**Guarded indoor drone for police search teams**

**Who needs it and why**
- Police forces buying by open tender. Teams want to look, listen and talk inside a building before anyone enters.
- The product is a small four-rotor drone with guards round its propellers.

**Use**
- Slow flight through doors, stairwells and furnished rooms, often unlit.
- Records 1080p video on board and carries two-way speech.
- Touches a wall at 1 m/s without its blades striking the guard.
- Gets up unaided after landing on its back.

**Targets**
- 31 minutes of slow flight at a mean draw of 250 W.
- 1.1 kg with battery.
- Stows ready to fly in a vehicle drawer 430 x 430 x 130 mm.
- IP24; -29 to +49 °C.

**Must work with**
- The forces' chargers for three lithium-ion cells in series, 10.8 V nominal.
- Existing nose tools of up to 150 g. They fix with three M3 screws: one in the middle, and one 21.5 mm to each side and 5 mm higher. Two 4 mm pilot pins sit 11 mm to each side, 2.5 mm above the middle screw. Each tool needs a free way forward.
- The tools' XT30 plug with two signal contacts, at battery voltage, fused at 10 A.

**Service**
- Battery changed in gloves, without tools.
- A force workshop can replace a guard or motor with ordinary hand tools.

**Volume and cost**
- 300 a year.
- Build cost aim: 1,500 US dollars with one battery.
- No more than 10,000 dollars of tooling before the first delivery, because a tender may be lost at renewal.

# The design

**What the flight time and the wall ask for**

31 minutes at 250 W is 130 Wh. Six 21700 cells of 3.6 V and 6 Ah hold 6 x 21.6 = 130 Wh, three in series and two in parallel for the 10.8 V chargers. They weigh 6 x 74 = 444 g, so the mass target is tight from the start. My estimate for the whole aircraft is 1.25 kg with cables. I size everything for that, or for 1.4 kg with a tool.

Two knocks size the structure:
- **Hard landing on one front leg:** I take three times the loaded weight, 3 x 1.4 x 9.81 = 41 N.
- **Wall touch at 1 m/s:** the energy is 0.5 x 1.4 x 1² = 0.7 J. Spread over an assumed 6 mm of give, the peak is 2 x 0.7 / 0.006 = 230 N. I assume that half passes through the guard into the body and half, 115 N, through the support that is struck.

**A propeller that fits the drawer**

Hover power falls as the propeller grows. Four 149 mm propellers lifting 12.3 N need about 104 W of ideal power. At an assumed 0.55 rotor and 0.75 drive efficiency that is 252 W, or about 265 W with the electronics.

- **Five-inch propellers** need 252 x 149 / 127 = 296 W before electronics, and lose about four minutes.
- **Seven-inch propellers** with the same gap, guard and 54 mm body make the aircraft about 443 mm wide, too wide for the drawer.

The 149 mm size gives 386 mm over the guard bosses.

**Direct drive, and a pack that balances the nose**

At 11,000 rpm each rotor takes 47 W at the shaft, or 0.041 N m. A 2207 outrunner gives about 0.07 N m continuously and 0.11 at peak, so it needs no gearbox. Its two 4 x 9 x 4 ball bearings carry the rotor, and its speed controller can reverse it.

The tool is the hard case. Its mount sits 141 mm ahead of the rotors' middle, and 150 g there moves the centre of mass from about 6 to 20 mm forward. Each front motor then needs 0.058 N m. The shorter 2206 size gives 0.06 N m, which leaves about 3% in hand, and nothing if the tool's centre lies 40 mm further forward. An overheated motor would drop the aircraft, so I choose the 2207, with about 0.06 x 7 / 6 = 0.07 N m for some 3 g more each. All four are alike, so a workshop keeps one kind.

With the roughly 0.5 kg pack centred between the rotors, each front motor would need about 0.063 N m, and only 10% would be left. So the pack hangs in the open tail, its middle 25 mm behind the rotors' middle.

**Guards in 4.9 mm**

Between the blade tips and the body wall there are 4.9 mm for both gap and guard. I split this into a 2.4 mm gap and a 2.5 mm band. Away from the flats, the band bellies out to 4.2 mm at mid-height.

Stiffness decides the material, so the rings are milled from PA6-GF30. Sintered PA12 is much softer and would reach the blades sooner. Printed carbon-filled PA6 is about as stiff, but its layers are weak planes in a thin band. There are four separate rings, bolted to the body, front to rear on each side, and to two standoffs each, so one broken ring can be changed alone.

**A frame that also cools the closed bay**

IP24 means closing the electronics bay, so the speed controller and modem must lose their heat through the floor. Carbon plate would be about 29 g lighter, but it conducts poorly through its thickness and is a poor host for pressed dowels. I choose 4 mm 7075-T6, milled out from below to a 1 mm skin. Soft thermal pads join both boards to it.

The rear arms are the long ones. At full thrust, about 8 N a rotor, the most stressed hollow section sees 8 x 140 / 16 mm³ = 70 MPa, against a yield of 503. The arms widen from 9 to 12 mm toward the body for knocks.

Four L-shaped struts, also 4 mm 7075, lie between arms and motors and carry the standoffs. Under the 41 N landing a front strut sees 41 x 68 / 10.3 mm³ = 270 MPa, without any help from the ring. Both knocks also bend and twist the arms. Without the ring, the landing shears a front arm's slim hollow section at about 41 x 78 / 10.3 mm³ = 310 MPa, and it yields near 290. The ring's share must be worked out, or the channel narrowed. Two dowels at unequal distances clock each one.

**Standing up, either way up**

Upright, the aircraft stands on two front legs and on soft soles under the speaker pod and the pack. With the pack out, the pod and legs still carry it.

On its back, it rests on two 35 mm posts at the front rings and on the thumb screw's head at the tail, about 8° from level. The front shaft tips stay about 29 mm off the floor, so the reversed motors have room to work. Legs, deck and posts add up to 111 mm.

**Shells without moulds**

There are six plastic body and pack pieces, a bumper and four rings. Moulds for eleven shapes would leave about 900 dollars each, which buys no mould of this kind. So the body, chin and pack shells are sintered PA12, with heat-set inserts for the screws, and the rings are milled. Sintering also allows the closed speaker pod, whose powder leaves through the speaker's seat.

The ribbed roof plate is milled 6061. It is the heat sink for the 5 W video transmitter. Legs, posts and standoffs are turned aluminium.

**Seeing, talking and powering tools**

The bought parts include the motors, propellers, radios, speed controller, camera with card recorder, two infrared lamps, speaker, microphones and a downward range sensor. The main board is our own. It gives the flight circuits their own fuse and converter, so a short in the camera or a tool opens another fuse than theirs. The tool socket has a 10 A fuse and stays dead until it is switched on.

**Leads through a splash-proof wall**

Three leads per motor run on top of each arm under cable ties. They enter each flank through a silicone seal, which the front body squeezes as it comes down. Pack current runs through 10 AWG leads and an XT90 connector. Full throttle draws 110 A, and the flight controller cuts this to 90 A after 5 s, which is the connector's rating. The video and LTE antenna leads lie in grooves of the front rings and end at sockets between front and rear rings.

**Order of assembly, and what comes off**

1. Press the dowels into the frame, then fit struts and motors, chin, lower boards and rear body.
2. Solder the motor and supply leads, then fit the main board.
3. Fit rings, legs, posts and antennas.
4. Lower the front body over the boards, then add roof plate, fin and propellers.

The front body comes off again with rings and motors in place. Its four ring screws slant up by 18°, so a straight driver passes over the motor. A thumb screw holds the pack, which slides out backward.

**Check against the brief**

- **31 minutes at 250 W:** missed by about two minutes, by estimate, and to be tested. The rated energy just suffices at 250 W, only to flat cells and before their losses. A still hover at 265 W lasts about 29 minutes, and a 15% reserve leaves about 25. A net 50 g must come off, for 252 x (1.2 / 1.25)^1.5 + 13 = 250 W; where that can be saved without weakening rings, arms or struts is still open. That saving covers no losses or reserve: the cells must be measured at 12 A each, and the buyer asked what reserve is wanted.
- **1.1 kg:** missed by about 150 g, by estimate. The pack, the metal frame and the milled rings are the cause. Beyond those 50 g I see no cheap cure, so the buyer must be asked whether 1.2 kg will do.
- **Drawer:** met, at 386 x 335 x 111 mm in 430 x 430 x 130, and still met at 400 x 349 x 111 mm with the wider gap that the wall touch needs.
- **Wall touch at 1 m/s:** missed. I estimate that the ring reaches the blades at about 0.15 J, a touch at 0.5 m/s. The 2.4 mm gap holds down width and mass, but the drawer allows more. It must grow to 6 mm, which at the same ring stiffness takes 0.15 x (6 / 2.4)² = 0.9 J against 0.7, and makes the aircraft 386 + 4 x 3.6 = 400 mm wide and a little heavier. Each rotor then moves 3.6 mm outward on both axes. The arms' roots, the rear rings' ledges and the antenna leads have to be laid out anew, and so do the microphones' cheeks, beside which the wider front rings leave no room. The model that follows doesn't have this gap, the 50 g saving or the motor plugs of this list yet, and can't be released without them.
- **Getting up from its back:** to be tested.
- **150 g tool:** the mount and socket match, and the way forward is free, about 90 mm wide between the front rings. The pilot holes, drawn at 4 mm, must be reamed to let the pins slide in. The front motors keep about 17% of their 0.07 N m in hand with the tool's mass at the mount, and about 14% if its centre lies 40 mm further forward, where they need 0.06 N m. That rating is scaled from the shorter motor, so their temperature must be tested.
- **1080p and speech:** recording is met by the camera's rating. The range of the lamps is to be tested. The speaker gives about 90 dB at 1 m (88 dB at 1 W, and 5 V drives about 1.5 W into its 8 ohms), and whether that carries through a building is to be tested. Listening isn't shown: the microphones sit beside the front rotors, whose noise must be filtered out or stopped by landing.
- **IP24:** to be tested. The joints between body and frame are plain faces without a gasket, which must be added if they leak.
- **-29 to +49 °C:** to be tested, above all the cells in the cold. Such cells are mostly rated down to -20 °C, so a colder-rated one or a preheater must be found.
- **Chargers:** met for voltage, with three cells in series. Each aircraft needs a charging lead that ends in an XT90, which isn't in the model yet. The plug at its other end follows the force's charger, and the buyer must name it and say whether the charger needs a balance lead, which the pack lacks.
- **Battery change:** met without tools, with ten turns of a 15 mm thumb screw. Use in gloves is to be tested.
- **Workshop repair:** met for the rings, which unscrew with hand tools, though a front ring's antenna lead is glued into its groove and must be unplugged in the bay and peeled out. Missed for a motor, whose leads are joined on the arm by solder sleeves that need a hot-air gun. Insulated plug connectors for the motor's 27 A must replace them; how three fit on the 9 mm arm has to be worked out.
- **300 a year, cost and tooling:** not costed; quotes must be set against the 1,500 and 10,000 dollars before release. Sintered and milled plastics, turned pillars and bought drives serve these aims.

One more weakness: a fall from 1 m onto a corner brings about 12 J, and the metal arms or struts can stay bent. Which fall it must survive has to be asked of the buyer.

design.py (build123d, millimetres) builds the pieces and their assembly, and ends with product, the parts list, where each made piece names the folder of its shop programs. Its other words: bodies: what moves as one, the first standing still; joins: how the copies of a body hold; joints: a tree, each at 0 in the pose drawn; after: joints that move first; holds_by: the pair that keeps a setting, or hand, or load; cables: drawn only; order: each copy with the way it comes from, and how far; show: about six seconds of the product at work; comes_out: pulls right out; in_place: wound, tied or threaded where it sits; yearly: how many are made in a year; spec: the ratings, loads, sizes and flows of such a product; drives: what moves each axis; tools: tool points with their payload; balances: it walks, flies, swims or balances. Part 1 of 4:

FILE: design.py
"""Guarded indoor quadcopter. The nose points to +y; heights count from the deck, the top of the frame plate."""
import functools
import math

from build123d import *


# Rotor layout
ROTOR_X, ROTOR_Y = 106.5, 81
FRONT_ARM_ANGLE, REAR_ARM_ANGLE = 17, 60.5  # from the cross axis
BLADE_ANGLES = {"front left": 63, "front right": 114, "rear right": 59, "rear left": 95}

# Fasteners
BUTTON_HEADS = {3: (5.7, 1.65, 2), 2.5: (4.7, 1.4, 1.5)}  # ISO 7380: head diameter, height, key
CAP_D, CAP_H, CAP_KEY = 3.8, 2, 1.5  # ISO 4762 M2
SUNK_HEADS = {2: (4.48, 1.3), 2.5: (5.6, 1.5)}  # ISO 10642: head diameter, key
COUNTERSINK_OVER = 2.5  # a countersink's cone runs on so far over the head
NUTS = {2: (4, 1.6), 3: (5.5, 2.4)}  # ISO 4032: across flats, height
LOCK_NUT_H, THIN_NUT_H = 4, 1.5  # ISO 10511 and ISO 4035, M3
INSERT_L = {2: 3, 2.5: 3.5, 3: 4, 4: 6}  # heat-set inserts; their hole is 1 over the thread
CLEAR = {2: 2.4, 2.5: 2.9, 3: 3.4, 4: 4.5}
CLOSE_M3 = 3.2  # the holes that centre a ring on its motor
BOSS_D = 7.6  # round an M3 insert
PLAY, LEAD_IN = 0.3, 0.3  # on each side of what sits in a printed piece, and at the mouth of its seat
GLUE_GAP = 0.1
DOWEL_D, DOWEL_L, DOWEL_SLIP = 2, 8, 2.05  # ISO 8741: the grooved half is pressed into the frame, the plain half slips in the strut
DOWEL_OVER, DOWEL_CHAMFER = 2.15, 0.2  # over the ridges beside its grooves, before it is pressed in

PLATE_T = 4
ARM_W, FRONT_ARM_L, REAR_ARM_L = 9, 85, 158
ARM_ROOT_W, FRONT_FLARE, REAR_FLARE = 12, (31, 54), (64, 108)  # metal arms widen toward the body, to bear a knock
PAD_D, PAD_BLEND = 22, 6
PAD_HOLE = 9  # under the motor's tube
DOWELS_ACROSS = {1: (-8.5, 7), -1: (-8.5, 8)}  # front and rear; uneven, so that only an arm's own strut fits, one way up
CORNER_R, FLARE_BLEND, LIDAR_PAD_R = 2, 80, 0.8
FRAME_NOSE_Y, FRAME_NOSE_CHAMFER = 133, 5
BAY_X, BAY_Y = 15, 50  # cut-out between the horns, where the leads come up from the chin
HORN_X, HORN_Y = 32, 28.5
# Two pockets between the screws' bosses: half width, back, front; the rib that parts them backs the camera's posts
POCKETS = [(12, 63, 108), (23, 69, 82), (18, 69, 92), (18, 98.5, 108), (25.5, 111, 122.5), (12, 111, 131.5)]
POCKET_DEEP = 3
# Channels, as deep as the pockets: place along and width at each round end; the arms' roots stay solid
ARM_CHANNELS = {1: [((-7, 5), (68, 3.5))], -1: [((-7, 5), (118, 7.5)), ((140, 7), (147, 7))]}
HORN_CHANNEL_X, HORN_CHANNEL = 19.5, ((33, 5), (42, 5))
LIDAR_CHANNEL = ((-9, 9), (9, 9))
LEAD_NOTCH = (22.3, 107)  # open to the edge, so that the camera lead goes in with its plug on
BUSH_D, BUSH_BORE, BUSH_L = 5, 3.5, 7
STRUT_W, STRUT_EYE_D = 5.5, 8.4
STRUT_ROOT_W, STRUT_FLARE = 8, 45  # a metal strut widens toward its motor
STRUT_CHANNEL = ((14, 4), (60, 2.5))  # the tip stays solid, where a bump on the ring bends it most
STRUT_TURNS = {(1, 1): 0, (-1, 1): 90, (-1, -1): 180, (1, -1): 270}  # by side and end; each lies with its channels down

# Posts and legs
POST_D, POST_CHAMFER = 5, 0.3
POST_THREAD_L, POST_DRILL_L = 10, 12.5
STANDOFF_L, POST_L, LEG_L = 12, 35, 45
POST_ROD_L, LEG_ROD_L = 25, 40
POST_WASHER_D, POST_WASHER_T = 8, 1
BUMPER_D, BUMPER_H = 8, 7.5
DECK = LEG_L + BUTTON_HEADS[3][1]  # over the floor

RING_BORE_R, RING_R, RING_BELLY, RING_H = 77, 79.2, 2, 11
RING_Z = PLATE_T + STANDOFF_L
RING_MID, RING_TOP = RING_Z + RING_H / 2, RING_Z + RING_H
EYE_R, EYE_D, EYE_BLEND = 82, 9, 7
EYE_SLEEVE_D, EYE_FLANGE_D, EYE_FLANGE_T = 4.5, 6, 1  # a ring lies on its sleeves' flanges, which are sunk in its underside
EYE_HOLE, EYE_SEAT = EYE_SLEEVE_D + 2 * GLUE_GAP, EYE_FLANGE_D + 2 * GLUE_GAP
FRONT_BAR_Y, REAR_BAR_Y, BAR_BLEND = (13, 20), (-22.5, -15), 30
BAR_SLOT_X, BAR_SLOT_W, BAR_SLOT_DEEP = {1: (35, 51), -1: (37, 54)}, 4, 9  # from below, for weight
WEB_RAIL_W, WEB_CORNER_R = 4, 3  # the corners take a ball mill
TAB_X, TAB_Y, TAB_BLEND = (143.5, 147.5), -5, 2.5
GROOVE_Z, GROOVE_W, GROOVE_R, GROOVE_ANGLES = 23, 2.5, 80.2, (213, 258)  # open from above; the lead is glued in
RING_SCREW_Z, RING_SCREW_SEAT, RING_SCREW_HEAD = 20, 2.5, 3.9
FRONT_RING_SCREW_Y = (66, 96)  # through the band into the front body
RING_SCREW_TILT, RING_INSERT_SUNK = 18, 0.6  # a straight driver passes over motor and far band
LEDGE_X, LEDGE_Y, LEDGE_W = 31, (-53.5, -19), 6.4  # a rear ring is screwed from below through two ledges
PEG_HOLE, PEG_L, PEG_Y = 5, 2.5, {1: sum(FRONT_BAR_Y) / 2, -1: -46}  # the rear body's pegs locate the rings
JOINT_HEAD, JOINT_NUT_SEAT, JOINT_NUT_AF = 3.95, 2, 4.15  # the screw between front and rear ring

BODY_X, BODY_TOP, BODY_EDGE_R, WALL = 27, 32, 2, 1.8
TAIL_Y, SEAM_Y, NOSE_Y = -66.5, 29, 148
ROOF_SLOPE, ROOF_T, NOSE_Z, NOSE_EDGE_R = 5.3, 2.9, 8.5, 1.2
CHEEK_X, CHEEK_H, CHEEK_RUN, CHEEK_BLENDS = 38.5, 13, (85, 98.5), (20, 8)  # runs count down the roof from the seam
CHEEK_MOUTH = (108.5, 117.5)  # outer and inner end of the slanted mouth
MIC_X, MIC_RUN, MIC_D, MIC_H = 32.1, 107, 9.7, 4.5
MIC_WAY = 5  # passage behind the capsule
BODY_SCREWS, BODY_BOSS_H = [(22.8, 97), (22.8, 127.5)], 7
LEAD_SLOT_Y, LEAD_SLOT_H, LEAD_SLOT_TAPER = (50.5, 67), 9.5, 0.8  # the arms' leads enter here, through a seal
SEAL_T, SEAL_SQUEEZE = 2.5, 0.6  # the edge of the slot sinks so far into it
SEAL_Y, SEAL_PITCH, SEAL_ROWS = 57, 3.5, {1: 3.5, -1: 7}  # a row of holes for the front motor, and one for the rear
THIN_LEAD_HOLE, THIN_LEAD_HOLE_D = (SEAL_Y + 2 * SEAL_PITCH, SEAL_ROWS[-1]), 1.8
COAX_Y, COAX_Z, COAX_SLOT, COAX_NOTCH_X = 40.5, 24, 2, 20  # an antenna lead lies on a rib of the bulkhead, under a slit's end
BULKHEAD_Y, FOOT_ROOT_X = (38, 42), 18  # it carries the battery socket and closes the boards' bay
SKIRT_Z, SKIRT_RAMP_Y = 12, (0, 22)
LIP_X, LIP_Y, LIP_R, LIP_TAPER = 29.2, -11, 4, 5
RAIL_X, RAIL_Z, RAIL_END_Z, RAIL_RAMP, MOUTH_CHAMFER = 23.4, (16.5, 23.5), (19.5, 21.7), 3, 0.8
RAIL_BLOCK_Y = (-44, -38)  # stops a pack that is started under its rails
FOOT, FOOT_H = (27.6, 35), 8
TONGUE_RUN, TONGUE_T, TONGUE_ROOT, TONGUE_BOSS_X = 12, 5, 2, 12
HUMP_W, HUMP_BLEND, KNOB_Z = 10.6, 4, 35
HUMP_RAMP_Y, HUMP_RAMP_R = -56, 9  # there its axis bends down into the roof
KNOB_D, KNOB_L, KNOB_GRIP, KNOB_NECK, KNOB_FLUTES, KNOB_STUD = 15, 10, 6, 10, 12, 8
FIN_W, FIN_Y, FIN_H, FIN_EDGE_R = 19.5, (8, 38.5), 18, 3
FIN_SCREW_X, FIN_SCREW_Y = 3.2, 15  # side by side, behind the speaker's pod, where a straight driver passes
FIN_SPIGOT_D, FIN_SPIGOT_H, FIN_SCREW_BORE, FIN_WALL, FIN_BOSS_H = 7, 2.5, 5.2, 1.5, 9.5
NOSE_MOUNT_THREADS = [(-21.5, 10.5), (0, 5.5), (21.5, 10.5)]  # across, and up the nose's slanted underside
NOSE_MOUNT_PILOTS, NOSE_MOUNT_PILOT_D, NOSE_MOUNT_PILOT_L = [(-11, 8), (11, 8)], 4, 3

# Ribbed top plate
COVER_W, COVER_L, COVER_T, COVER_R = 40.4, 105.5, 1.5, 13
COVER_LEDGE = 2
COVER_GROOVES, COVER_PITCH, COVER_GROOVE_DEEP, COVER_GROOVE_START = 12, 3.3, 0.7, 1.5  # 90 degree vees
COVER_LANDS = {3: 3.8, 2: 2.9}  # the grooves stop so far from a screw
COVER_SCREWS = [(side * 16, run) for run in (7, 95) for side in (-1, 1)]
RADIO_RUN, RADIO_PATTERN = 33, (18, 30.5)
RADIO_SCREWS = [(i * RADIO_PATTERN[0] / 2, RADIO_RUN + j * RADIO_PATTERN[1] / 2) for j in (-1, 1) for i in (-1, 1)]

# Motors, 2207 outrunners
MOTOR_PCD, MOTOR_FOOT_H, MOTOR_LUG_D, MOTOR_TUBE_D, MOTOR_H = 16, 4.2, 5, 11, 18.5
STATOR_D, STATOR_Z, STATOR_TEETH, COIL_END = 22, (7.2, 14.2), 12, 1.6
BELL_D, BELL_RIM, BELL_Z, BELL_SPOKES, BELL_HUB_D = 26.6, 1.3, (7.2, 16.8), 6, 9
BELL_WALL = 1.1  # the steel ring that closes the magnets' flux
MAGNETS, MAGNET_GAP, AIR_GAP = 14, 1, 0.2
TOOTH_W, TOOTH_R, COIL_W = 2, (6.6, 10.2), 3.5  # seven turns a tooth, in delta
BEARING_Z, BEARING_D, BEARING_W, BEARING_RACES = (2, 11), 9, 4, (5.6, 5.8)  # size 684
SHAFT_D, STUD_D, STUD_L = 4, 5, 12.5
SHAFT_FLANGE_D, SHAFT_FLANGE_Z = 7, (15.5, 16.2)
SLEEVE_W, SLEEVE_T, SLEEVE_LIFT, SLEEVE_END = 6.6, 2.8, 0.2, 20

# Propellers: radius, chord, pitch angle, thickness, sweep of the middle, height of the middle
HUB_D, HUB_H = 14, 7
BLADE_ROWS = [(5, 8, 38, 2.4, 0, 3.5), (12, 11.5, 34, 2, 0.9, 3.8), (22, 16, 29, 1.6, 1.4, 4), (34, 17.5, 25, 1.4, 1, 3.8),
              (47, 16, 19, 1.2, 0.4, 3.4), (60, 12.5, 15, 1, -0.2, 3), (70, 9, 13, 0.8, -0.8, 2.7), (74.5, 6, 12, 0.6, -1.6, 2.3)]
PROP_NUT_FLANGE, PROP_NUT_AF, PROP_NUT_H = 11, 8, 5.5

# Chin: the speaker's pod, which is also the belly's foot, then two rails that carry the camera's posts
CHIN_X, CHIN_WALL, CHIN_RAIL_X, CHIN_RAIL_H = 16.5, 1.2, (9.4, 11.9), 7
CHIN_SCREWS = [(side * 21.5, y) for y in (50.5, 86) for side in (-1, 1)]
POD_Y, POD_CHAMFER, POD_DRAIN_D = (18, 61), 3, 2
POD_SLOT_Y, POD_SLOT = 46.5, (16, 5)  # sealed round the leads once their plugs are through
SPEAKER_PAD_T, SPEAKER_PAD_INSET = 2, 1
SPEAKER_Y, SPEAKER_Z, SPEAKER_D, SPEAKER_H, SPEAKER_MAGNET_D, SPEAKER_RIM = 40.5, -25.2, 36, 14, 19, 3
GRILLE_T, GRILLE_HOLE_D, GRILLE_PITCH, GRILLE_ROWS = 0.4, 3, 4.2, 9
OUTLET_SIZE, OUTLET_PROUD, OUTLET_SEAT_L = (13.6, 12, 5.2), 2, 6  # XT30 with two signal pins, across the pod from the speaker
OUTLET_PINS, OUTLET_SIGNAL_X, OUTLET_PIN_D, OUTLET_CUP = (-0.8, 4.2), -4.8, 2, 2.5
SWITCH_SIZE, SWITCH_CHIP = (12, 8, 0.8), (5, 6, 0.8)  # soldered under the socket's cups; it passes through the socket's seat
CAMERA_POST = (6, 7.5)

# Camera
CARD_HOLDER = (14, 1.8, 14.5)  # microSD
CAMERA_Y, CAMERA_Z, CAMERA_BOARD, CAMERA_SCREWS = 109.5, -25, (31, 26), (26, 14)
HOLDER_W, HOLDER_Z, HOLDER_T, HOLDER_EAR_X = 20, (-15.5, 12), 6.5, 14
LENS_D, LENS_REACH = 17.6, 28.5
LAMP_X, LAMP_BOARD_D, LAMP_BOARD_T, LAMP_D, LAMP_L = 28.3, 19.6, 1.2, 17.6, 11.5
LIGHT_SENSOR, LIGHT_SENSOR_D = (17.4, 7), 4.5

# Range sensor under the right front arm; its place along the arm counts from the motor, its screws from its own middle
LIDAR_ALONG, LIDAR_L, LIDAR_W, LIDAR_STEP, LIDAR_H = 42.5, 33, 18, 6.5, 21
LIDAR_SCREWS, LIDAR_THREAD_L = [(-13.5, 6.6), (13.5, -6.6)], 5
LIDAR_LENS_PITCH, LIDAR_LENS_D = 14, 10.5
LIDAR_PORT_W, LIDAR_PORT_DEEP, LIDAR_PORT_Z, LIDAR_PLUG_W, LIDAR_PLUG_L = 9, 2, (-5.5, -2), 5, 3.5

# Antennas; sockets and elbows are SMA, 1/4-36
SMA_D, SMA_PITCH, SMA_AF, SMA_CUBE = 6.35, 0.706, 8, 7
SMA_HOLE, SMA_THREAD_L, SMA_GRIP, SMA_TAIL, SMA_NUT_H, SMA_BACK = 6.6, 12, 4, 10.5, 2, 3
ELBOW_REACH, ELBOW_DROP, WHIP_DROP, WHIP_D, WHIP_L = 14, 8, 11, 8, 54
WHIP_RINGS = (7, 9.5, 12, 46, 48.5)
DIPOLE_ALONG, DIPOLE_ANGLES, DIPOLE_L, DIPOLE_D, DIPOLE_STEM = 21, (75, 263), 157, 5, 9

# Leads and ties
LEAD_D, LEAD_PITCH, CORE_D, COAX_D, POWER_LEAD_D, SENSE_LEAD_D = 2, 2.2, 0.7, 1.1, 5, 0.8
OUTLET_LEAD_D, FUSE_D, FUSE_L, FUSE_Y = 1.7, 3, 7, 54
SPLICE_D, SPLICE_PITCH, SPLICE_ALONG = 2.8, 3.4, (30, 52)
TIE_W, TIE_T, TIE_RISE = 2.5, 0.9, 3.3
FRONT_TIES, REAR_TIES, ANTENNA_TIE = (22, 61.5, 70), (26, 58, 114), 26.5

# Board stack on the 30.5 pattern
STACK_PITCH, STACK_Y, BOARD_T, BOARD_W, BOARD_L, BOARD_R = 30.5, 95.25, 1.6, 37, 70, 3
STACK_HOLES = [(i * STACK_PITCH / 2, j * STACK_PITCH) for j in (-1, 0, 1) for i in (-1, 1)]
STACK_RIM, BOARD_NOTCH = BOARD_L / 2 - STACK_PITCH, (18, 8)
UFL_D, UFL_H, MODEM_UFL = 2, 2, (2, 33)  # antenna sockets; the modem's lies open in the main board's front notch
GROMMET_D, GROMMET_HOLE, GROMMET_LIP = 6, 4, 1.2  # the lips are drawn squeezed from 1.5
ESC_TAIL = 8  # the speed controller reaches so far behind the main board
LOW_BOARD_Z = THIN_NUT_H  # on the nuts that make studs of the six screws; lock nuts hold both decks of boards
GROMMET_Z = LOW_BOARD_Z + BOARD_T + LOCK_NUT_H
BOARD_Z = GROMMET_Z + GROMMET_LIP
SOCKETS = {"speed controller": (1, -11.3, 10), "range sensor": (1, -22.2, 4), "camera": (1, 8.2, 4),  # side, y, ways
           "accessory": (1, 16, 3), "right microphone": (1, 23.2, 2), "receiver": (-1, -20, 4), "transmitter": (-1, -10.5, 5),
           "speaker": (-1, 7.3, 2), "modem": (-1, 15.25, 6), "left microphone": (-1, 23.2, 2)}
SH_PITCH, SH_H, SH_DEEP, SH_GRIP, SH_MOUTH_X = 1, 2.9, 4.3, 2, 17.8  # JST SH sockets; the plug's grip stands out of the mouth
SOCKET_Z, LOW_SOCKET_Z = BOARD_Z + BOARD_T + SH_H / 2, LOW_BOARD_Z + BOARD_T + SH_H / 2
RADIO_SIZE, RADIO_GAP, RADIO_SOCKET_X, RADIO_UFL = (24, 37, 5.5), 0.8, 7, (9, 10)
RADIO_MIDDLE = -RADIO_GAP - RADIO_SIZE[2] / 2
RECEIVER_SIZE, RECEIVER_X, RECEIVER_Z, TAPE_T = (10, 16, 3), -18.5, 14.5, 1
MODEM_TAPE, MODEM_TAPE_Y = (16, 14), 16
ESC_BRIDGES_Y, ESC_BRIDGE_H, ESC_PAD = -12, 1, (18, 13)  # the bay is closed, so both lower boards shed their heat into the frame plate

# Battery: three tiers of two 21700 cells, hung in the tail's channel, where they balance the nose
CELL_D, CELL_L, CELL_PITCH = 21.5, 70.2, 21.9
CELL_CAP_D, INSULATOR_T = 10, 0.25
SEPARATOR_W, SEPARATOR_L, SEPARATOR_T = 10, 68, 0.2
TIERS = [17.6 - k * CELL_PITCH for k in range(3)]  # the height of each
CASE_WALL, CASE_X, CASE_Y, CASE_END_ROOM, CASE_CHAMFER = 1.2, 23.1, (TAIL_Y, 16.5), 1.5, 2.5
CASE_PAD_W, CASE_PAD_Y, CASE_PAD_T, CASE_PAD_R = 38, (-63, 10), 6, 4
CASE_Z = (CASE_PAD_T - DECK, TIERS[0] + CELL_PITCH / 2 + CASE_WALL)
CELL_Y = (TAIL_Y + CASE_WALL + CASE_END_ROOM, TAIL_Y + CASE_WALL + CASE_END_ROOM + CELL_L)
CRADLE_T, CRADLE_INSET, CRADLE_X = 3, 1.5, (9, 16)  # they bear on the cans' stiff ends only; inner edge under and between the tiers
SEAM_LIP_W, SEAM_LIP_T, CASE_DRAIN_D, CASE_DRAIN = 2, 0.8, 2, (6, 12.5)
GRIP_Y, GRIP_Z, GRIP_T, GRIP_H = (-64, -55), (-12, 10), 2, 3
RUNNER_X, RUNNER_H, RUNNER_CHAMFER, LATCH_T, LATCH_ROOT = 24.9, 2.5, 1.5, 2, 4
STRIP_W, STRIP_H, STRIP_T, STRIP_CORNER_R, TAB_W, TAB_PROUD = 30, 8, 0.3, 1, 16, 1
GUARD_W, GUARD_Z, GUARD_Y, GUARD_GRIP = 40, (-38.4, 26.6), CELL_Y[1] + 1.8, 1.5  # protection board
TAB_END_Y = GUARD_Y + BOARD_T + TAB_PROUD
TERMINAL_TAB = (5.5, TAB_END_Y - CELL_Y[1])  # from the cells' axes to the bend, and from there through the board
RETURN_TAB = (CELL_D / 2, TAB_END_Y - CELL_Y[0] + STRIP_T)
PLUG_W, PLUG_H, PLUG_PITCH, PLUG_PIN_D, PLUG_SHOULDER, PLUG_Z = 21.5, 10.8, 11, 4.5, 1.6, 15  # XT90
PLUG_CUP_D, PLUG_CUP, PLUG_BODY, PLUG_NOSE, PLUG_CHAMFER, PLUG_EARS = 6, 5, 11, 11, 1, 32
PLUG_FLOAT, PLUG_END_PLAY, PLUG_GAP = 0.6, 0.1, 1.7  # the plug's play across and along its pocket; from its shoulder to the socket
SOCKET_Y, SOCKET_L, SOCKET_EAR_T = CASE_Y[1] + PLUG_BODY + PLUG_GAP, 20, 2.5

SIDES = (-1, 1)
UPWARD = (Align.CENTER, Align.CENTER, Align.MIN)
X, Y, Z = Vector(1, 0, 0), Vector(0, 1, 0), Vector(0, 0, 1)
ROOF = Plane((0, SEAM_Y, BODY_TOP), X, Z.rotate(Axis.X, -ROOF_SLOPE))  # its y runs down the front roof
NOSE_MOUNT = Plane((0, FRAME_NOSE_Y + 1, 0), X, (0, -NOSE_Z, NOSE_Y - FRAME_NOSE_Y - 1))  # its z points into the nose
ROTORS = {"front left": (-1, 1), "front right": (1, 1), "rear right": (1, -1), "rear left": (-1, -1)}


def block(xs, ys, zs, mode=Mode.ADD, on=Plane.XY):
    """A box between two values on each axis."""
    with Locations(on.location * Pos(sum(xs) / 2, sum(ys) / 2, sum(zs) / 2)):
        Box(abs(xs[1] - xs[0]), abs(ys[1] - ys[0]), abs(zs[1] - zs[0]), mode=mode)


def peg(start, way, d, length, mode=Mode.ADD):
    with Locations(Plane(start, z_dir=way)):
        Cylinder(d / 2, length, align=UPWARD, mode=mode)


def bore(start, way, d, length):
    peg(start, way, d, length, Mode.SUBTRACT)


def lead_in(start, way, d, size=LEAD_IN):
    with Locations(Plane(start, z_dir=way)):
        Cone(d / 2 + size, d / 2, size, align=UPWARD, mode=Mode.SUBTRACT)


def square_lead_in(mouth, width, height, size=LEAD_IN):
    """mouth: a plane whose z points into the pocket."""
    with BuildSketch(mouth) as rim:
        Rectangle(width + 2 * size, height + 2 * size)
    extrude(rim.sketch, size, taper=45, mode=Mode.SUBTRACT)


def insert_hole(start, way, thread, beyond=2):
    """The seat of a heat-set insert, and room for the screw's tip behind it."""
    lead_in(start, way, thread + 1)
    bore(start, way, thread + 1, INSERT_L[thread])
    bore(start, way, thread + 0.4, INSERT_L[thread] + beyond)


def half_section(*points):
    """A closed outline in the plane that holds the z axis, for a revolve."""
    with BuildSketch(Plane.XZ) as outline:
        Polygon(*points, align=None)
    return outline.sketch


def on_roof(x, run, height=0):
    return ROOF.from_local_coords((x, run, height))


def on_mount(x, run):
    return NOSE_MOUNT.from_local_coords((x, run, 0))


def roof_z(y):
    return BODY_TOP - (y - SEAM_Y) * math.tan(math.radians(ROOF_SLOPE))


def arm_angle(side, end):
    """The direction from a motor along its arm toward the body."""
    angle = -FRONT_ARM_ANGLE if end > 0 else REAR_ARM_ANGLE
    return 180 - angle if side > 0 else angle


def on_arm(side, end, along=0, across=0, z=0):
    return Location((side * ROTOR_X, end * ROTOR_Y, z), (0, 0, arm_angle(side, end))) * Pos(along, across)


def motor_holes(place):
    return [(place * Rot(0, 0, 45 + 90 * k) * Pos(MOTOR_PCD / 2, 0)).position for k in range(4)]


def dowel_holes(place, end):
    return [(place * Pos(0, across)).position for across in DOWELS_ACROSS[end]]


def mirrored(shape):
    with BuildPart() as other_hand:
        add(shape.mirror(Plane.YZ))
    return other_hand.part


# ---------------------------------------------------------------- frame plate and struts
BODY_FEET = [(side * x, y) for x, y in (*BODY_SCREWS, FOOT) for side in SIDES]
STACK = [(x, STACK_Y + y) for x, y in STACK_HOLES]
LIDAR_PLACE = on_arm(1, 1, LIDAR_ALONG)


DOWELS = [p for side, end in ROTORS.values() for p in dowel_holes(on_arm(side, end), end)]


def frame_holes():
    """Centres by drill or reamer size."""
    places = [on_arm(*corner) for corner in ROTORS.values()]
    return {DOWEL_D: [(p.X, p.Y) for p in DOWELS],
            CLEAR[2]: [tuple((LIDAR_PLACE * Pos(*p)).position)[:2] for p in LIDAR_SCREWS],
            CLEAR[3]: [tuple(p)[:2] for place in places for p in motor_holes(place)] + BODY_FEET + CHIN_SCREWS + STACK,
            PAD_HOLE: [tuple(place.position)[:2] for place in places]}


def flared_bar(*widths):
    """Along +x, from (x, width) pairs; the kinks between them are blended."""
    half = [(x, width / 2) for x, width in widths]
    with BuildSketch() as bar:
        Polygon(*[(x, -y) for x, y in half], *half[::-1], align=None)
        fillet(bar.vertices().filter_by_position(Axis.X, half[1][0], half[-2][0]), FLARE_BLEND)
    return bar.sketch


def corners_of(sketch):
    """The vertices at which the outline isn't smooth."""
    def sharp(vertex):
        a, b = (e % end for e in sketch.edges() for end in (0, 1) if (e @ end - Vector(vertex)).length < 1e-3)
        return a.cross(b).length > 0.01
    return [v for v in sketch.vertices() if sharp(v)]


def frame_outline():
    # Centre and arms are one plate
    with BuildSketch() as plan:
        with Locations((0, BAY_Y)):
            Rectangle(2 * BODY_X, FRAME_NOSE_Y - BAY_Y, align=(Align.CENTER, Align.MIN))
        chamfer(plan.vertices().group_by(Axis.Y)[-1], FRAME_NOSE_CHAMFER)
        with Locations((0, HORN_Y)):  # two horns carry the rear body
            Rectangle(2 * HORN_X, BAY_Y + CORNER_R - HORN_Y, align=(Align.CENTER, Align.MIN))
        for side, end in ROTORS.values():
            (slim, wide), length = (FRONT_FLARE, FRONT_ARM_L) if end > 0 else (REAR_FLARE, REAR_ARM_L)
            arm = flared_bar((0, ARM_W), (slim, ARM_W), (wide, ARM_ROOT_W), (length, ARM_ROOT_W))
            with Locations(on_arm(side, end)):
                Circle(PAD_D / 2)
                add(arm)
        with Locations(LIDAR_PLACE):
            RectangleRounded(LIDAR_L, LIDAR_W, LIDAR_PAD_R)
        with Locations((0, BAY_Y)):
            Rectangle(2 * BAY_X, BAY_Y, align=(Align.CENTER, Align.MAX), mode=Mode.SUBTRACT)
        fillet([v for v in corners_of(plan) if math.hypot(abs(v.X) - ROTOR_X, abs(v.Y) - ROTOR_Y) > PAD_D], CORNER_R)
        fillet(corners_of(plan), PAD_BLEND)
        with Locations((BODY_X, LEAD_NOTCH[1])):
            SlotCenterToCenter(2 * (BODY_X - LEAD_NOTCH[0]), BUSH_D, mode=Mode.SUBTRACT)
    return plan.sketch


def channel(start, end):
    """Along +x, from (x, width) at the centres of its round ends."""
    (x0, w0), (x1, w1) = start, end
    taper = math.degrees(math.asin((w0 - w1) / 2 / (x1 - x0)))
    with BuildSketch() as plan:
        with BuildLine():
            first = CenterArc((x0, 0), w0 / 2, 90 - taper, 180 + 2 * taper)
            last = CenterArc((x1, 0), w1 / 2, taper - 90, 180 - 2 * taper)
            Line(first @ 1, last @ 0)
            Line(last @ 1, first @ 0)
        make_face()
    return plan.sketch


def frame_channels():
    """Each one's place and its ends."""
    return [*[(on_arm(side, end), ends) for side, end in ROTORS.values() for ends in ARM_CHANNELS[end]], (LIDAR_PLACE, LIDAR_CHANNEL),
            *[(Location((side * HORN_CHANNEL_X, 0, 0), (0, 0, 90)), HORN_CHANNEL) for side in SIDES]]


def hollows(channels, pockets=()):
    """What is milled out of a plate's underside."""
    with BuildSketch() as plan:
        for place, ends in channels:
            add(channel(*ends).moved(place))
        for half, back, front in pockets:
            with Locations((0, (back + front) / 2)):
                Rectangle(2 * half, front - back)
        if corners := corners_of(plan):
            fillet(corners, CORNER_R)
    return plan.sketch


def hollowed_plate(outline, holes, hollow, underside):
    with BuildPart() as plate:
        extrude(outline.moved(Pos(0, 0, underside)), PLATE_T, dir=Z)
        for d, centres in holes.items():
            with Locations(*centres):
                Hole(d / 2)
        extrude(hollow.moved(Pos(0, 0, underside)), POCKET_DEEP, dir=Z, mode=Mode.SUBTRACT)
    return plate.part


def make_frame_plate():
    return hollowed_plate(frame_outline(), frame_holes(), hollows(frame_channels(), POCKETS), -PLATE_T)


def strut_outline():
    leg = flared_bar((0, STRUT_ROOT_W), (STRUT_FLARE, STRUT_W), (EYE_R, STRUT_W))
    with BuildSketch() as plan:
        Circle(PAD_D / 2)
        with PolarLocations(0, 2, 0, 180):
            add(leg)
        with PolarLocations(EYE_R, 2, 0, 180):
            Circle(STRUT_EYE_D / 2)
        fillet([v for v in corners_of(plan) if Vector(v).length > PAD_D], CORNER_R)
        fillet(corners_of(plan), PAD_BLEND)
    return plan.sketch


def strut_holes(side, end):
    """The two legs point to +x and +y; the motor's holes and the dowels' are clocked to its arm."""
    arm = Rot(0, 0, arm_angle(side, end) - STRUT_TURNS[side, end])
    return {DOWEL_SLIP: [(p.X, p.Y) for p in dowel_holes(arm, end)],
            CLOSE_M3: [(p.X, p.Y) for p in motor_holes(arm)] + [(EYE_R, 0), (0, EYE_R)], PAD_HOLE: [(0, 0)]}


def strut_channels():
    return [(Rot(0, 0, leg), STRUT_CHANNEL) for leg in (0, 90)]


def strut(side, end):
    # A hollowed strut can't be turned over for the other side, so the left ones are pieces of their own
    return hollowed_plate(strut_outline(), strut_holes(side, end), hollows(strut_channels()), 0)


def make_front_strut():
    return strut(1, 1)


def make_front_strut_left():
    return strut(-1, 1)


def make_rear_strut():
    return strut(1, -1)


def make_rear_strut_left():
    return strut(-1, -1)


# ---------------------------------------------------------------- guard rings
def near(sketch, *points):
    return [sketch.vertices().sort_by_distance((*p, 0))[0] for p in points]


def ring_plan(end, swell):
    """A right ring about its rotor axis, with the band and bar swollen by that much."""
    r, inner = RING_R + swell, BODY_X - ROTOR_X - 2 * RING_BELLY
    on_band = lambda a: math.sqrt(r * r - a * a)
    with BuildSketch() as plan:
        Circle(r)
        with PolarLocations(EYE_R, 2, 0, end * 180):
            Circle(EYE_D / 2)
        half = EYE_D / 2
        fillet(near(plan, (r, half), (r, -half), (half, end * r), (-half, end * r)), EYE_BLEND)
        if end > 0:
            back, front = FRONT_BAR_Y[0] - ROTOR_Y - swell, FRONT_BAR_Y[1] - ROTOR_Y + swell
            Polygon((inner, back), (0, back), (0, front), (inner, front), align=None)
            left, right = (x - ROTOR_X for x in TAB_X)
            Polygon((left, TAB_Y - ROTOR_Y), (right, TAB_Y - ROTOR_Y), (right, 0), (left, 0), align=None)
            fillet(near(plan, (-on_band(back), back)), BAR_BLEND)
            fillet(near(plan, (-on_band(front), front), (left, -on_band(left)), (right, -on_band(right))), TAB_BLEND)
        else:
            front = REAR_BAR_Y[1] + ROTOR_Y + swell
            Polygon((inner, 0), (0, 0), (0, front), (inner, front), align=None)
            fillet(near(plan, (-on_band(front), front)), BAR_BLEND)
    return plan.sketch


def window_plan(swell):
    """The three-cornered opening in a rear ring's web."""
    left, front = BODY_X + WEB_RAIL_W - ROTOR_X, REAR_BAR_Y[0] + ROTOR_Y - swell
    with BuildSketch() as plan:
        Polygon((left, 0), (0, 0), (0, front), (left, front), align=None)
        Circle(RING_R + swell, mode=Mode.SUBTRACT)
        fillet(plan.vertices(), WEB_CORNER_R)
    return plan.sketch


def ring_screw_way(side):
    """From the front body's wall toward the head of a ring's screw."""
    return (X * side).rotate(Axis.Y, -side * RING_SCREW_TILT)


def ring_flats(end):
    """What is cut from a ring's plan, for a flat against the body and one against the other ring."""
    with BuildSketch() as flats:
        with Locations((BODY_X - ROTOR_X, 0)):
            Rectangle(RING_H, 2 * ROTOR_X, align=(Align.MAX, Align.CENTER))
        with Locations((0, -end * (ROTOR_Y + RING_H / 2))):
            Rectangle(2 * RING_H, RING_H)
    return flats.sketch


def ring_eyes(end):
    return [(EYE_R, 0), (0, end * EYE_R)]


def ring_inserts():
    return [(LEDGE_X - ROTOR_X, y + ROTOR_Y) for y in LEDGE_Y]


def bar_slot(end):
    """The centres of its two ends."""
    return [(x - ROTOR_X, sum(FRONT_BAR_Y if end > 0 else REAR_BAR_Y) / 2 - end * ROTOR_Y) for x in BAR_SLOT_X[end]]


def ring_side_holes(end):
    """A right ring's plain holes from the side: start, way, diameter, depth."""
    middle = RING_H / 2
    holes = [(Vector(BODY_X - ROTOR_X, PEG_Y[end] - end * ROTOR_Y, middle), X, PEG_HOLE, PEG_L + PLAY)]
    if end > 0:
        holes += [(Vector(0, -ROTOR_Y, middle), Y, CLEAR[2], middle), (Vector(TAB_X[1] - ROTOR_X, -ROTOR_Y, middle), -X, SMA_HOLE, middle)]
    return holes


def ring_screw_seats(end):
    """A right ring's countersunk screws, flush with the bore: the top of the head, the way in, the thread."""
    if end < 0:
        return [(Vector(0, ROTOR_Y - JOINT_HEAD, RING_H / 2), Y, 2)]
    way = ring_screw_way(1)
    return [(Vector(BODY_X - ROTOR_X, y - ROTOR_Y, RING_SCREW_Z - RING_Z) + way * RING_SCREW_HEAD, -way, 2.5) for y in FRONT_RING_SCREW_Y]


def ring_blank(end):
    """A right ring's outside."""
    with BuildPart() as blank:
        for half in SIDES:
            levels = [(RING_H * (1 + half * u) / 2, RING_BELLY * (1 - u * u)) for u in (0, 0.5, 1)]
            loft([ring_plan(end, swell).moved(Pos(0, 0, z)) for z, swell in levels])
            if end < 0:
                loft([window_plan(swell).moved(Pos(0, 0, z)) for z, swell in levels], mode=Mode.SUBTRACT)
        extrude(ring_flats(end), 2 * RING_H, both=True, mode=Mode.SUBTRACT)
    return blank.part


def guard_ring(end):
    with BuildPart() as ring:
        add(ring_blank(end))
        Hole(RING_BORE_R)
        for eye in ring_eyes(end):  # a sleeve in each takes the screw's clamping force
            bore((*eye, 0), Z, EYE_HOLE, RING_H)
            bore((*eye, 0), Z, EYE_SEAT, EYE_FLANGE_T)
            lead_in((*eye, 0), Z, EYE_SEAT)
        with BuildSketch():
            SlotArc(Edge.make_line(*bar_slot(end)), BAR_SLOT_W)
        extrude(amount=BAR_SLOT_DEEP, dir=Z, mode=Mode.SUBTRACT)
        for hole in ring_side_holes(end):
            bore(*hole)
        for head, way, thread in ring_screw_seats(end):
            lead_in(head - way * COUNTERSINK_OVER, way, CLEAR[thread], (SUNK_HEADS[thread][0] - CLEAR[thread]) / 2 + COUNTERSINK_OVER)
            bore(head, way, CLEAR[thread], RING_H / 2)
        if end < 0:
            for seat in ring_inserts():
                insert_hole((*seat, 0), Z, 2.5)
        else:
            with BuildSketch(Plane((0, JOINT_NUT_SEAT - ROTOR_Y, RING_H / 2), X, Y)):
                RegularPolygon(JOINT_NUT_AF / 2, 6, major_radius=False, rotation=30)
            extrude(amount=RING_H, mode=Mode.SUBTRACT)
            with BuildSketch(Plane.XY.offset(GROOVE_Z - RING_Z)):  # the antenna lead's groove, which crosses the bar
                SlotArc(Edge.make_circle(GROOVE_R, start_angle=GROOVE_ANGLES[0], end_angle=GROOVE_ANGLES[1]), GROOVE_W)
            extrude(amount=RING_H, dir=Z, mode=Mode.SUBTRACT)
    return ring.part


@functools.cache
def make_front_ring_right():
    return guard_ring(1)


@functools.cache
def make_rear_ring_right():
    return guard_ring(-1)


def make_front_ring_left():
    return mirrored(make_front_ring_right())


def make_rear_ring_left():
    return mirrored(make_rear_ring_right())


def pillar(length, thread_l=None):
    """A round M3 pillar, tapped from both ends or right through."""
    with BuildPart() as post:
        Cylinder(POST_D / 2, length, align=UPWARD)
        chamfer(post.edges().filter_by(GeomType.CIRCLE), POST_CHAMFER)
        if thread_l:
            for start, way in ((Z * 0, Z), (Z * length, -Z)):
                bore(start, way, 3, thread_l)
                bore(start, way, 2.5, POST_DRILL_L)  # the tap drill runs on
        else:
            Hole(3 / 2)
    return post.part


def make_ring_standoff():
    return pillar(STANDOFF_L)


def make_righting_post():
    return pillar(POST_L, POST_THREAD_L)


def make_front_leg():
    return pillar(LEG_L, POST_THREAD_L)


def make_eye_sleeve():
    with BuildPart() as spacer:
        Cylinder(EYE_SLEEVE_D / 2, RING_H, align=UPWARD)
        Cylinder(EYE_FLANGE_D / 2, EYE_FLANGE_T, align=UPWARD)
        Hole(CLOSE_M3 / 2)
    return spacer.part


def make_post_washer():
    return sleeve(POST_WASHER_D, CLOSE_M3, POST_WASHER_T)


def make_ring_bumper():
    with BuildPart() as bumper:
        Cylinder(BUMPER_D / 2, BUMPER_H, align=UPWARD)
        chamfer(bumper.edges().group_by(Axis.Z)[-1], POST_CHAMFER)
        insert_hole((0, 0, 0), Z, 3)
    return bumper.part


# ---------------------------------------------------------------- body
def cover_outline(grow=0, start=0):
    with BuildSketch() as plan:
        with Locations((0, start)):
            Rectangle(COVER_W + 2 * grow, COVER_L + grow - start, align=(Align.CENTER, Align.MIN))
        fillet(plan.vertices().group_by(Axis.Y)[-1], COVER_R + grow)
    return plan.sketch


def cheeks():
    """The two round-edged swellings of the nose that hold the microphones."""
    root, past = BODY_X - 0.5, CHEEK_MOUTH[1] + CHEEK_H
    half = [(root, CHEEK_RUN[0] - CHEEK_H), (root, CHEEK_RUN[0]), (CHEEK_X, CHEEK_RUN[1]), (CHEEK_X, past)]
    with BuildPart() as pair:
        with BuildSketch() as plan:
            Polygon(*half, *[(-x, y) for x, y in half[::-1]], align=None)
            for (x, y), radius in zip(half[1:], CHEEK_BLENDS):
                fillet(near(plan, (x, y), (-x, y)), radius)
        extrude(amount=-CHEEK_H)
        flanks = [e for e in pair.edges() if abs(e.center().X) > root - 1 and e.bounding_box().size.Z < 1e-3]
        fillet(flanks, CHEEK_H / 2 - 0.1)
        mouth = [(CHEEK_X + 1, 0), (CHEEK_X + 1, CHEEK_MOUTH[0] - 1), (root, CHEEK_MOUTH[1])]
        with BuildSketch():
            Polygon(*mouth, *[(-x, y) for x, y in mouth[::-1]], align=None)
        extrude(amount=2 * CHEEK_H, both=True, mode=Mode.INTERSECT)
    return pair.part.moved(ROOF.location)


def lead_slot(grow=0):
    """Seen from the side: x runs forward, y up."""
    back, front, top = LEAD_SLOT_Y[0] - grow, LEAD_SLOT_Y[1] + grow, LEAD_SLOT_H + grow
    with BuildSketch() as slot:
        Polygon((back, 0), (front, 0), (front - LEAD_SLOT_TAPER, top), (back + LEAD_SLOT_TAPER, top), align=None)
        fillet(slot.vertices().group_by(Axis.Y)[-1], CORNER_R + grow)
    return slot.sketch


def lead_seal_outline():
    with BuildSketch() as plan:
        add(lead_slot(SEAL_SQUEEZE))
        with Locations(*[(SEAL_Y + k * SEAL_PITCH, z) for k in (-1, 0, 1) for z in SEAL_ROWS.values()]):
            Circle(LEAD_D / 2, mode=Mode.SUBTRACT)
        with Locations(THIN_LEAD_HOLE):
            Circle(THIN_LEAD_HOLE_D / 2, mode=Mode.SUBTRACT)
    return plan.sketch

def make_front_body():
    inner_x, inner_nose = BODY_X - WALL, NOSE_Y - WALL
    with BuildPart() as body:
        with BuildSketch(Plane.YZ):
            Polygon((SEAM_Y, 0), (FRAME_NOSE_Y + 1, 0), (NOSE_Y, NOSE_Z), (NOSE_Y, roof_z(NOSE_Y)), (SEAM_Y, BODY_TOP), align=None)
        extrude(amount=BODY_X, both=True)
        fillet(body.edges().sort_by(SortBy.LENGTH)[-2:], BODY_EDGE_R)
        fillet(body.faces().sort_by(Axis.Y)[-1].edges(), NOSE_EDGE_R)
        add(cheeks())
        with BuildSketch(Plane.YZ):
            Polygon((SEAM_Y, 0), (FRAME_NOSE_Y - WALL, 0), (FRAME_NOSE_Y - WALL, WALL), (FRAME_NOSE_Y + 1, WALL + PLAY),
                    (inner_nose, NOSE_Z + 1),
                    (inner_nose, roof_z(inner_nose) - ROOF_T), (SEAM_Y, BODY_TOP - ROOF_T), align=None)
        extrude(amount=inner_x, both=True, mode=Mode.SUBTRACT)
        extrude(ROOF * cover_outline(-COVER_LEDGE), -2 * ROOF_T, mode=Mode.SUBTRACT)
        for x, run in COVER_SCREWS[2:]:
            peg(on_roof(x, run, -COVER_T), -ROOF.z_dir, BOSS_D, INSERT_L[3])
            insert_hole(on_roof(x, run, -COVER_T), -ROOF.z_dir, 3)
        extrude(ROOF * cover_outline(PLAY, -1), -COVER_T, mode=Mode.SUBTRACT)  # rebate for the top plate
        block((-COVER_W / 2 - PLAY, COVER_W / 2 + PLAY), (-1, TONGUE_RUN + 2 * PLAY), (0, -2 * ROOF_T), Mode.SUBTRACT, ROOF)
        for side in SIDES:
            for x, y in BODY_SCREWS:
                peg((side * x, y, 0), Z, BOSS_D, BODY_BOSS_H)
                block((side * x, side * inner_x), (y - BOSS_D / 2, y + BOSS_D / 2), (0, BODY_BOSS_H))
                insert_hole((side * x, y, 0), Z, 3)
            for y in FRONT_RING_SCREW_Y:
                mouth, way = Vector(side * BODY_X, y, RING_SCREW_Z), -ring_screw_way(side)
                peg((side * inner_x, y, (mouth + way * INSERT_L[2.5]).Z), X * -side, BOSS_D, INSERT_L[2.5] + 2 * RING_INSERT_SUNK - WALL)
                bore(mouth - way, way, 2.5 + 1 + 2 * LEAD_IN, 1 + RING_INSERT_SUNK)
                insert_hole(mouth + way * RING_INSERT_SUNK, way, 2.5)
            wall = (side * inner_x, side * BODY_X)
            extrude(Plane.YZ.offset(side * BODY_X) * lead_slot(), WALL, dir=X * -side, mode=Mode.SUBTRACT)
            block(wall, (SEAM_Y, COAX_Y), (0, FOOT_H + PLAY), Mode.SUBTRACT)  # over the rear body's foot
            with BuildSketch(Plane.YZ.offset(side * BODY_X)):  # open below, so that the cover lifts straight off the antenna lead
                SlotCenterPoint((COAX_Y, 0), (COAX_Y, COAX_Z - PLAY), COAX_SLOT)
            extrude(amount=WALL, dir=X * -side, mode=Mode.SUBTRACT)
            bore(on_roof(side * MIC_X, MIC_RUN - MIC_H, -CHEEK_H / 2), ROOF.y_dir, MIC_D + 2 * PLAY, 2 * CHEEK_H)
            block((side * (inner_x - 1), side * (MIC_X + 2.5)), (MIC_RUN - MIC_H - MIC_WAY - 1, MIC_RUN - MIC_H),
                  (-(CHEEK_H + MIC_WAY) / 2, -(CHEEK_H - MIC_WAY) / 2), Mode.SUBTRACT, ROOF)
        # The accessory mount: three blind threads and two pilot holes over the camera, with a free way forward between the rings
        for spot in NOSE_MOUNT_THREADS:
            peg(on_mount(*spot), NOSE_MOUNT.z_dir, BOSS_D, INSERT_L[3] + 2 + CHIN_WALL)
            insert_hole(on_mount(*spot), NOSE_MOUNT.z_dir, 3)
        for spot in NOSE_MOUNT_PILOTS:
            peg(on_mount(*spot), NOSE_MOUNT.z_dir, BOSS_D, NOSE_MOUNT_PILOT_L + CHIN_WALL)
            bore(on_mount(*spot), NOSE_MOUNT.z_dir, NOSE_MOUNT_PILOT_D, NOSE_MOUNT_PILOT_L)
            lead_in(on_mount(*spot), NOSE_MOUNT.z_dir, NOSE_MOUNT_PILOT_D)
    return body.part


def make_lead_seal():
    """Drawn before the front body squeezes it. The thin lead goes in through a slit, which sealant closes."""
    with BuildPart() as seal:
        extrude(lead_seal_outline(), SEAL_T)
    return seal.part


def hump():
    """Round the thumb screw; both its ends bend down into the roof, and the tail cuts the rear one off."""
    with BuildPart() as tube:
        with BuildLine(Plane.YZ) as axis:
            FilletPolyline((TAIL_Y - 2 * HUMP_RAMP_R, KNOB_Z - 2 * HUMP_RAMP_R), (TAIL_Y - 2 * HUMP_RAMP_R, KNOB_Z),
                           (HUMP_RAMP_Y + HUMP_RAMP_R, KNOB_Z), (HUMP_RAMP_Y + HUMP_RAMP_R, KNOB_Z - 2 * HUMP_RAMP_R), radius=HUMP_RAMP_R)
        with BuildSketch(Plane(axis.line @ 0, X, Z)):
            Circle(HUMP_W / 2)
        sweep()
    return tube.part


def ring_lip(side):
    """The roof's rounded edge over a rear ring; at its front it tapers into the wall."""
    inner_x = BODY_X - WALL
    with BuildPart() as lip:
        with BuildSketch(Plane.XY.offset(RING_TOP + PLAY)):
            Polygon((side * inner_x, TAIL_Y), (side * LIP_X, TAIL_Y), (side * LIP_X, LIP_Y - LIP_TAPER), (side * BODY_X, LIP_Y),
                    (side * inner_x, LIP_Y), align=None)
        extrude(amount=BODY_TOP - RING_TOP - PLAY, dir=Z)
        with BuildSketch(Plane.XZ) as edge:
            Rectangle(2 * LIP_X, BODY_TOP, align=(Align.CENTER, Align.MIN))
            fillet(edge.vertices().group_by(Axis.Y)[-1], LIP_R)
        extrude(amount=-TAIL_Y, mode=Mode.INTERSECT)
    return lip.part


def make_rear_body():
    inner_x, ceiling, overrun = BODY_X - WALL, BODY_TOP - WALL, TAIL_Y - 4 * HUMP_W
    ledge_z = RING_Z - RING_SCREW_SEAT
    with BuildPart() as body:
        with BuildSketch(Plane.YZ):
            Polygon((overrun, SKIRT_Z), (SKIRT_RAMP_Y[0], SKIRT_Z), (SKIRT_RAMP_Y[1], 0), (SEAM_Y, 0), (SEAM_Y, BODY_TOP),
                    (overrun, BODY_TOP), align=None)
        extrude(amount=BODY_X, both=True)
        fillet(body.edges().filter_by(Axis.Y).group_by(Axis.Z)[-1], BODY_EDGE_R)
        add(hump())
        fillet(body.faces().filter_by(Plane.XY).sort_by(Axis.Z)[-1].inner_wires()[0].edges(), HUMP_BLEND)
        block((-BODY_X, BODY_X), (overrun, TAIL_Y), (0, 2 * BODY_TOP), Mode.SUBTRACT)
        block((-inner_x, inner_x), (TAIL_Y, SEAM_Y), (0, ceiling), Mode.SUBTRACT)
        block((-HUMP_W / 2 - 2 * PLAY, HUMP_W / 2 + 2 * PLAY), (TAIL_Y, TAIL_Y + LATCH_T), (0, 2 * BODY_TOP),
              Mode.SUBTRACT)  # takes the battery's latch
        insert_hole((0, TAIL_Y + LATCH_T, KNOB_Z), Y, 4)
        for side in SIDES:
            add(ring_lip(side))
            with BuildSketch(Plane.YZ.offset(side * RAIL_X)):  # the battery's rail, with a lead-in
                Polygon((TAIL_Y, RAIL_END_Z[0]), (TAIL_Y + RAIL_RAMP, RAIL_Z[0]), (SEAM_Y, RAIL_Z[0]), (SEAM_Y, RAIL_Z[1]),
                        (TAIL_Y + RAIL_RAMP, RAIL_Z[1]), (TAIL_Y, RAIL_END_Z[1]), align=None)
            extrude(amount=inner_x - RAIL_X, dir=X * side)
            block((side * RAIL_X, side * inner_x), RAIL_BLOCK_Y, (SKIRT_Z, RAIL_Z[0]))
            for y in LEDGE_Y:
                block((side * inner_x, side * LEDGE_X), (y - LEDGE_W / 2, y + LEDGE_W / 2), (ledge_z, RING_Z))
                peg((side * LEDGE_X, y, ledge_z), Z, LEDGE_W, RING_SCREW_SEAT)
                bore((side * LEDGE_X, y, ledge_z), Z, CLEAR[2.5], RING_SCREW_SEAT)
            for y in PEG_Y.values():
                with Locations(Plane((side * BODY_X, y, RING_MID), z_dir=X * side)):  # tapered, to find its hole
                    Cone((PEG_HOLE - PLAY) / 2, PEG_HOLE / 2 - 2 * LEAD_IN, PEG_L, align=UPWARD)
            with BuildSketch():  # the foot on the frame's horn
                Polygon((side * RAIL_X, SKIRT_RAMP_Y[1]), (side * BODY_X, SKIRT_RAMP_Y[1]),
                        (side * (FOOT[0] + BOSS_D / 2), FOOT[1] - BOSS_D / 2), (side * (FOOT[0] + BOSS_D / 2), FOOT[1] + BOSS_D / 2),
                        (side * FOOT_ROOT_X, FOOT[1] + BOSS_D / 2), align=None)
            extrude(amount=FOOT_H, dir=Z)
            insert_hole((side * FOOT[0], FOOT[1], 0), Z, 3)
        block((-COVER_W / 2, COVER_W / 2), (-TONGUE_ROOT, 0), (-COVER_T + 1, -COVER_T - TONGUE_T), on=ROOF)
        block((-COVER_W / 2, COVER_W / 2), (0, TONGUE_RUN), (-COVER_T, -COVER_T - TONGUE_T), on=ROOF)  # the tongue under the top plate
        block((-TONGUE_BOSS_X, TONGUE_BOSS_X), (-TONGUE_ROOT, TONGUE_RUN), (-COVER_T - WALL, -COVER_T - TONGUE_T), Mode.SUBTRACT, ROOF)
        with BuildSketch(Plane.YZ):  # the bulkhead is one piece with the rails, so that the plug finds its socket
            Polygon(*[(y, 0) for y in BULKHEAD_Y], *[(y, roof_z(y) - ROOF_T - PLAY) for y in BULKHEAD_Y[::-1]], align=None)
        wall = extrude(amount=inner_x - PLAY, both=True, mode=Mode.PRIVATE)
        add(wall.chamfer(LEAD_IN, None, wall.faces().sort_by(Axis.Z)[-1].edges().sort_by(SortBy.LENGTH)[:2]))
        block((PLAY - BAY_X, BAY_X - PLAY), BULKHEAD_Y, (PLAY - PLATE_T, 0))  # it reaches between the horns; the bay drains under it
        window = Plane((0, BULKHEAD_Y[0], PLUG_Z), X, Y)
        with BuildSketch(window):
            Rectangle(PLUG_W + PLAY, PLUG_H + PLAY)
        extrude(amount=BULKHEAD_Y[1] - BULKHEAD_Y[0], mode=Mode.SUBTRACT)
        square_lead_in(window, PLUG_W + PLAY, PLUG_H + PLAY)
        for side in SIDES:
            insert_hole((side * PLUG_EARS / 2, BULKHEAD_Y[0], PLUG_Z), Y, 2.5)
            seat, half = COAX_Z - COAX_D / 2, COAX_SLOT / 2 - PLAY
            block((side * COAX_NOTCH_X, side * inner_x), (COAX_Y - COAX_SLOT / 2, BULKHEAD_Y[1]), (seat, BODY_TOP - ROOF_T), Mode.SUBTRACT)
            with BuildSketch(Plane.YZ.offset(side * BODY_X)) as rib:  # it fills the cover's slit
                with Locations((COAX_Y, seat / 2)):
                    Rectangle(2 * half, seat)
                chamfer(rib.vertices().group_by(Axis.Y)[-1], LEAD_IN)
            extrude(amount=WALL + PLAY, dir=X * -side)
        square_lead_in(Plane((0, TAIL_Y, ceiling / 2), X, Y), 2 * RAIL_X, ceiling, MOUTH_CHAMFER)  # for the pack, at rails and roof
        for x, run in COVER_SCREWS[:2]:
            insert_hole(on_roof(x, run, -COVER_T), -ROOF.z_dir, 3)
        extrude(fin_spigot().moved(Pos(0, 0, BODY_TOP)), FIN_SPIGOT_H)
        for side in SIDES:
            bore((side * FIN_SCREW_X, FIN_SCREW_Y, ceiling), Z, FIN_SCREW_BORE, WALL + FIN_SPIGOT_H - RING_SCREW_SEAT)
            bore((side * FIN_SCREW_X, FIN_SCREW_Y, ceiling), Z, CLEAR[2.5], WALL + FIN_SPIGOT_H)
    return body.part


def fin_spigot(play=0):
    with BuildSketch() as plan:
        with Locations((0, FIN_SCREW_Y)):
            SlotCenterToCenter(2 * FIN_SCREW_X, FIN_SPIGOT_D + 2 * play)
    return plan.sketch


def make_fin():
    r = FIN_W / 2
    widest = FIN_Y[0] + r
    with BuildSketch() as plan:
        with BuildLine():
            back = ThreePointArc((-r, widest), (0, FIN_Y[0]), (r, widest))
            TangentArc(back @ 1, (0, FIN_Y[1]), tangent=(0, 1))
            TangentArc(back @ 0, (0, FIN_Y[1]), tangent=(0, 1))
        make_face()
    with BuildPart() as hollow:
        extrude(offset(plan.sketch, -FIN_WALL, mode=Mode.PRIVATE), FIN_H - WALL, dir=Z)
        fillet(hollow.edges().group_by(Axis.Z)[-1], FIN_EDGE_R - FIN_WALL)
        block((-r, r), (FIN_Y[0], FIN_SCREW_Y + FIN_SPIGOT_D / 2 + 2 * PLAY + FIN_WALL), (0, FIN_BOSS_H), Mode.SUBTRACT)
    with BuildPart() as fin:
        extrude(plan.sketch, FIN_H, dir=Z)
        fillet(fin.edges().group_by(Axis.Z)[-1], FIN_EDGE_R)
        extrude(fin_spigot(PLAY), FIN_SPIGOT_H, mode=Mode.SUBTRACT)
        chamfer(fin.faces().sort_by(Axis.Z)[0].inner_wires()[0].edges(), LEAD_IN)
        add(hollow.part, mode=Mode.SUBTRACT)
        for side in SIDES:
            insert_hole((side * FIN_SCREW_X, FIN_SCREW_Y, FIN_SPIGOT_H), Z, 2.5)
    return fin.part


def cover_grooves():
    """Each stretch of groove as (x, from, to); they leave a flat land round each screw, and run out at the front."""
    stretches = []
    for k in range(COVER_GROOVES):
        x, ends = (k - (COVER_GROOVES - 1) / 2) * COVER_PITCH, [COVER_GROOVE_START, COVER_L + COVER_GROOVE_START]
        for thread, centres in ((3, COVER_SCREWS), (2, RADIO_SCREWS)):
            for across, run in centres:
                if abs(x - across) < COVER_LANDS[thread]:
                    ends += [run + way * math.sqrt(COVER_LANDS[thread] ** 2 - (x - across) ** 2) for way in SIDES]
        ends.sort()
        stretches += [(x, start, end) for start, end in zip(ends[::2], ends[1::2])]
    return stretches


def make_top_plate():
    """The video transmitter's heat sink; its top face lies at z = 0."""
    deep = COVER_GROOVE_DEEP
    with BuildPart() as plate:
        extrude(cover_outline(), -COVER_T)
        for x, start, end in cover_grooves():
            with BuildSketch(Plane((x, start, 0), X, -Y)):
                Polygon((-deep, 0), (0, -deep), (deep, 0), align=None)
            extrude(amount=end - start, dir=Y, mode=Mode.SUBTRACT)
        with Locations(*[(x, run, -deep) for x, *ends in cover_grooves() for run in ends]):
            Cone(0, deep, deep, align=UPWARD, mode=Mode.SUBTRACT)
        for thread, centres in ((3, COVER_SCREWS), (2, RADIO_SCREWS)):
            with Locations(*centres):
                Hole(CLEAR[thread] / 2)
    return plate.part


def make_thumb_screw():
    cone = KNOB_L - KNOB_GRIP
    with BuildPart() as knob:
        revolve(half_section((0, -KNOB_STUD), (1.6, -KNOB_STUD), (2, 0.4 - KNOB_STUD), (2, 0), (KNOB_NECK / 2, 0), (KNOB_NECK / 2, 1),
                             (KNOB_D / 2, cone),
                        (KNOB_D / 2, KNOB_L - 0.6), (KNOB_D / 2 - 0.6, KNOB_L), (KNOB_D / 2 - 2, KNOB_L), (KNOB_D / 2 - 2.3, KNOB_L - 3),
                             (0, KNOB_L - 3)), Axis.Z)
        with Locations((0, 0, cone + 0.5)):
            with PolarLocations(KNOB_D / 2 + 0.3, KNOB_FLUTES):
                Cylinder(1, KNOB_GRIP, align=UPWARD, mode=Mode.SUBTRACT)
    return knob.part


def pod_outline(inset=0):
    with BuildSketch() as plan:
        with Locations((0, sum(POD_Y) / 2)):
            Rectangle(2 * (CHIN_X - inset), POD_Y[1] - POD_Y[0] - 2 * inset)
        chamfer(plan.vertices().group_by(Axis.Y)[0], POD_CHAMFER - inset / 2)
    return plan.sketch
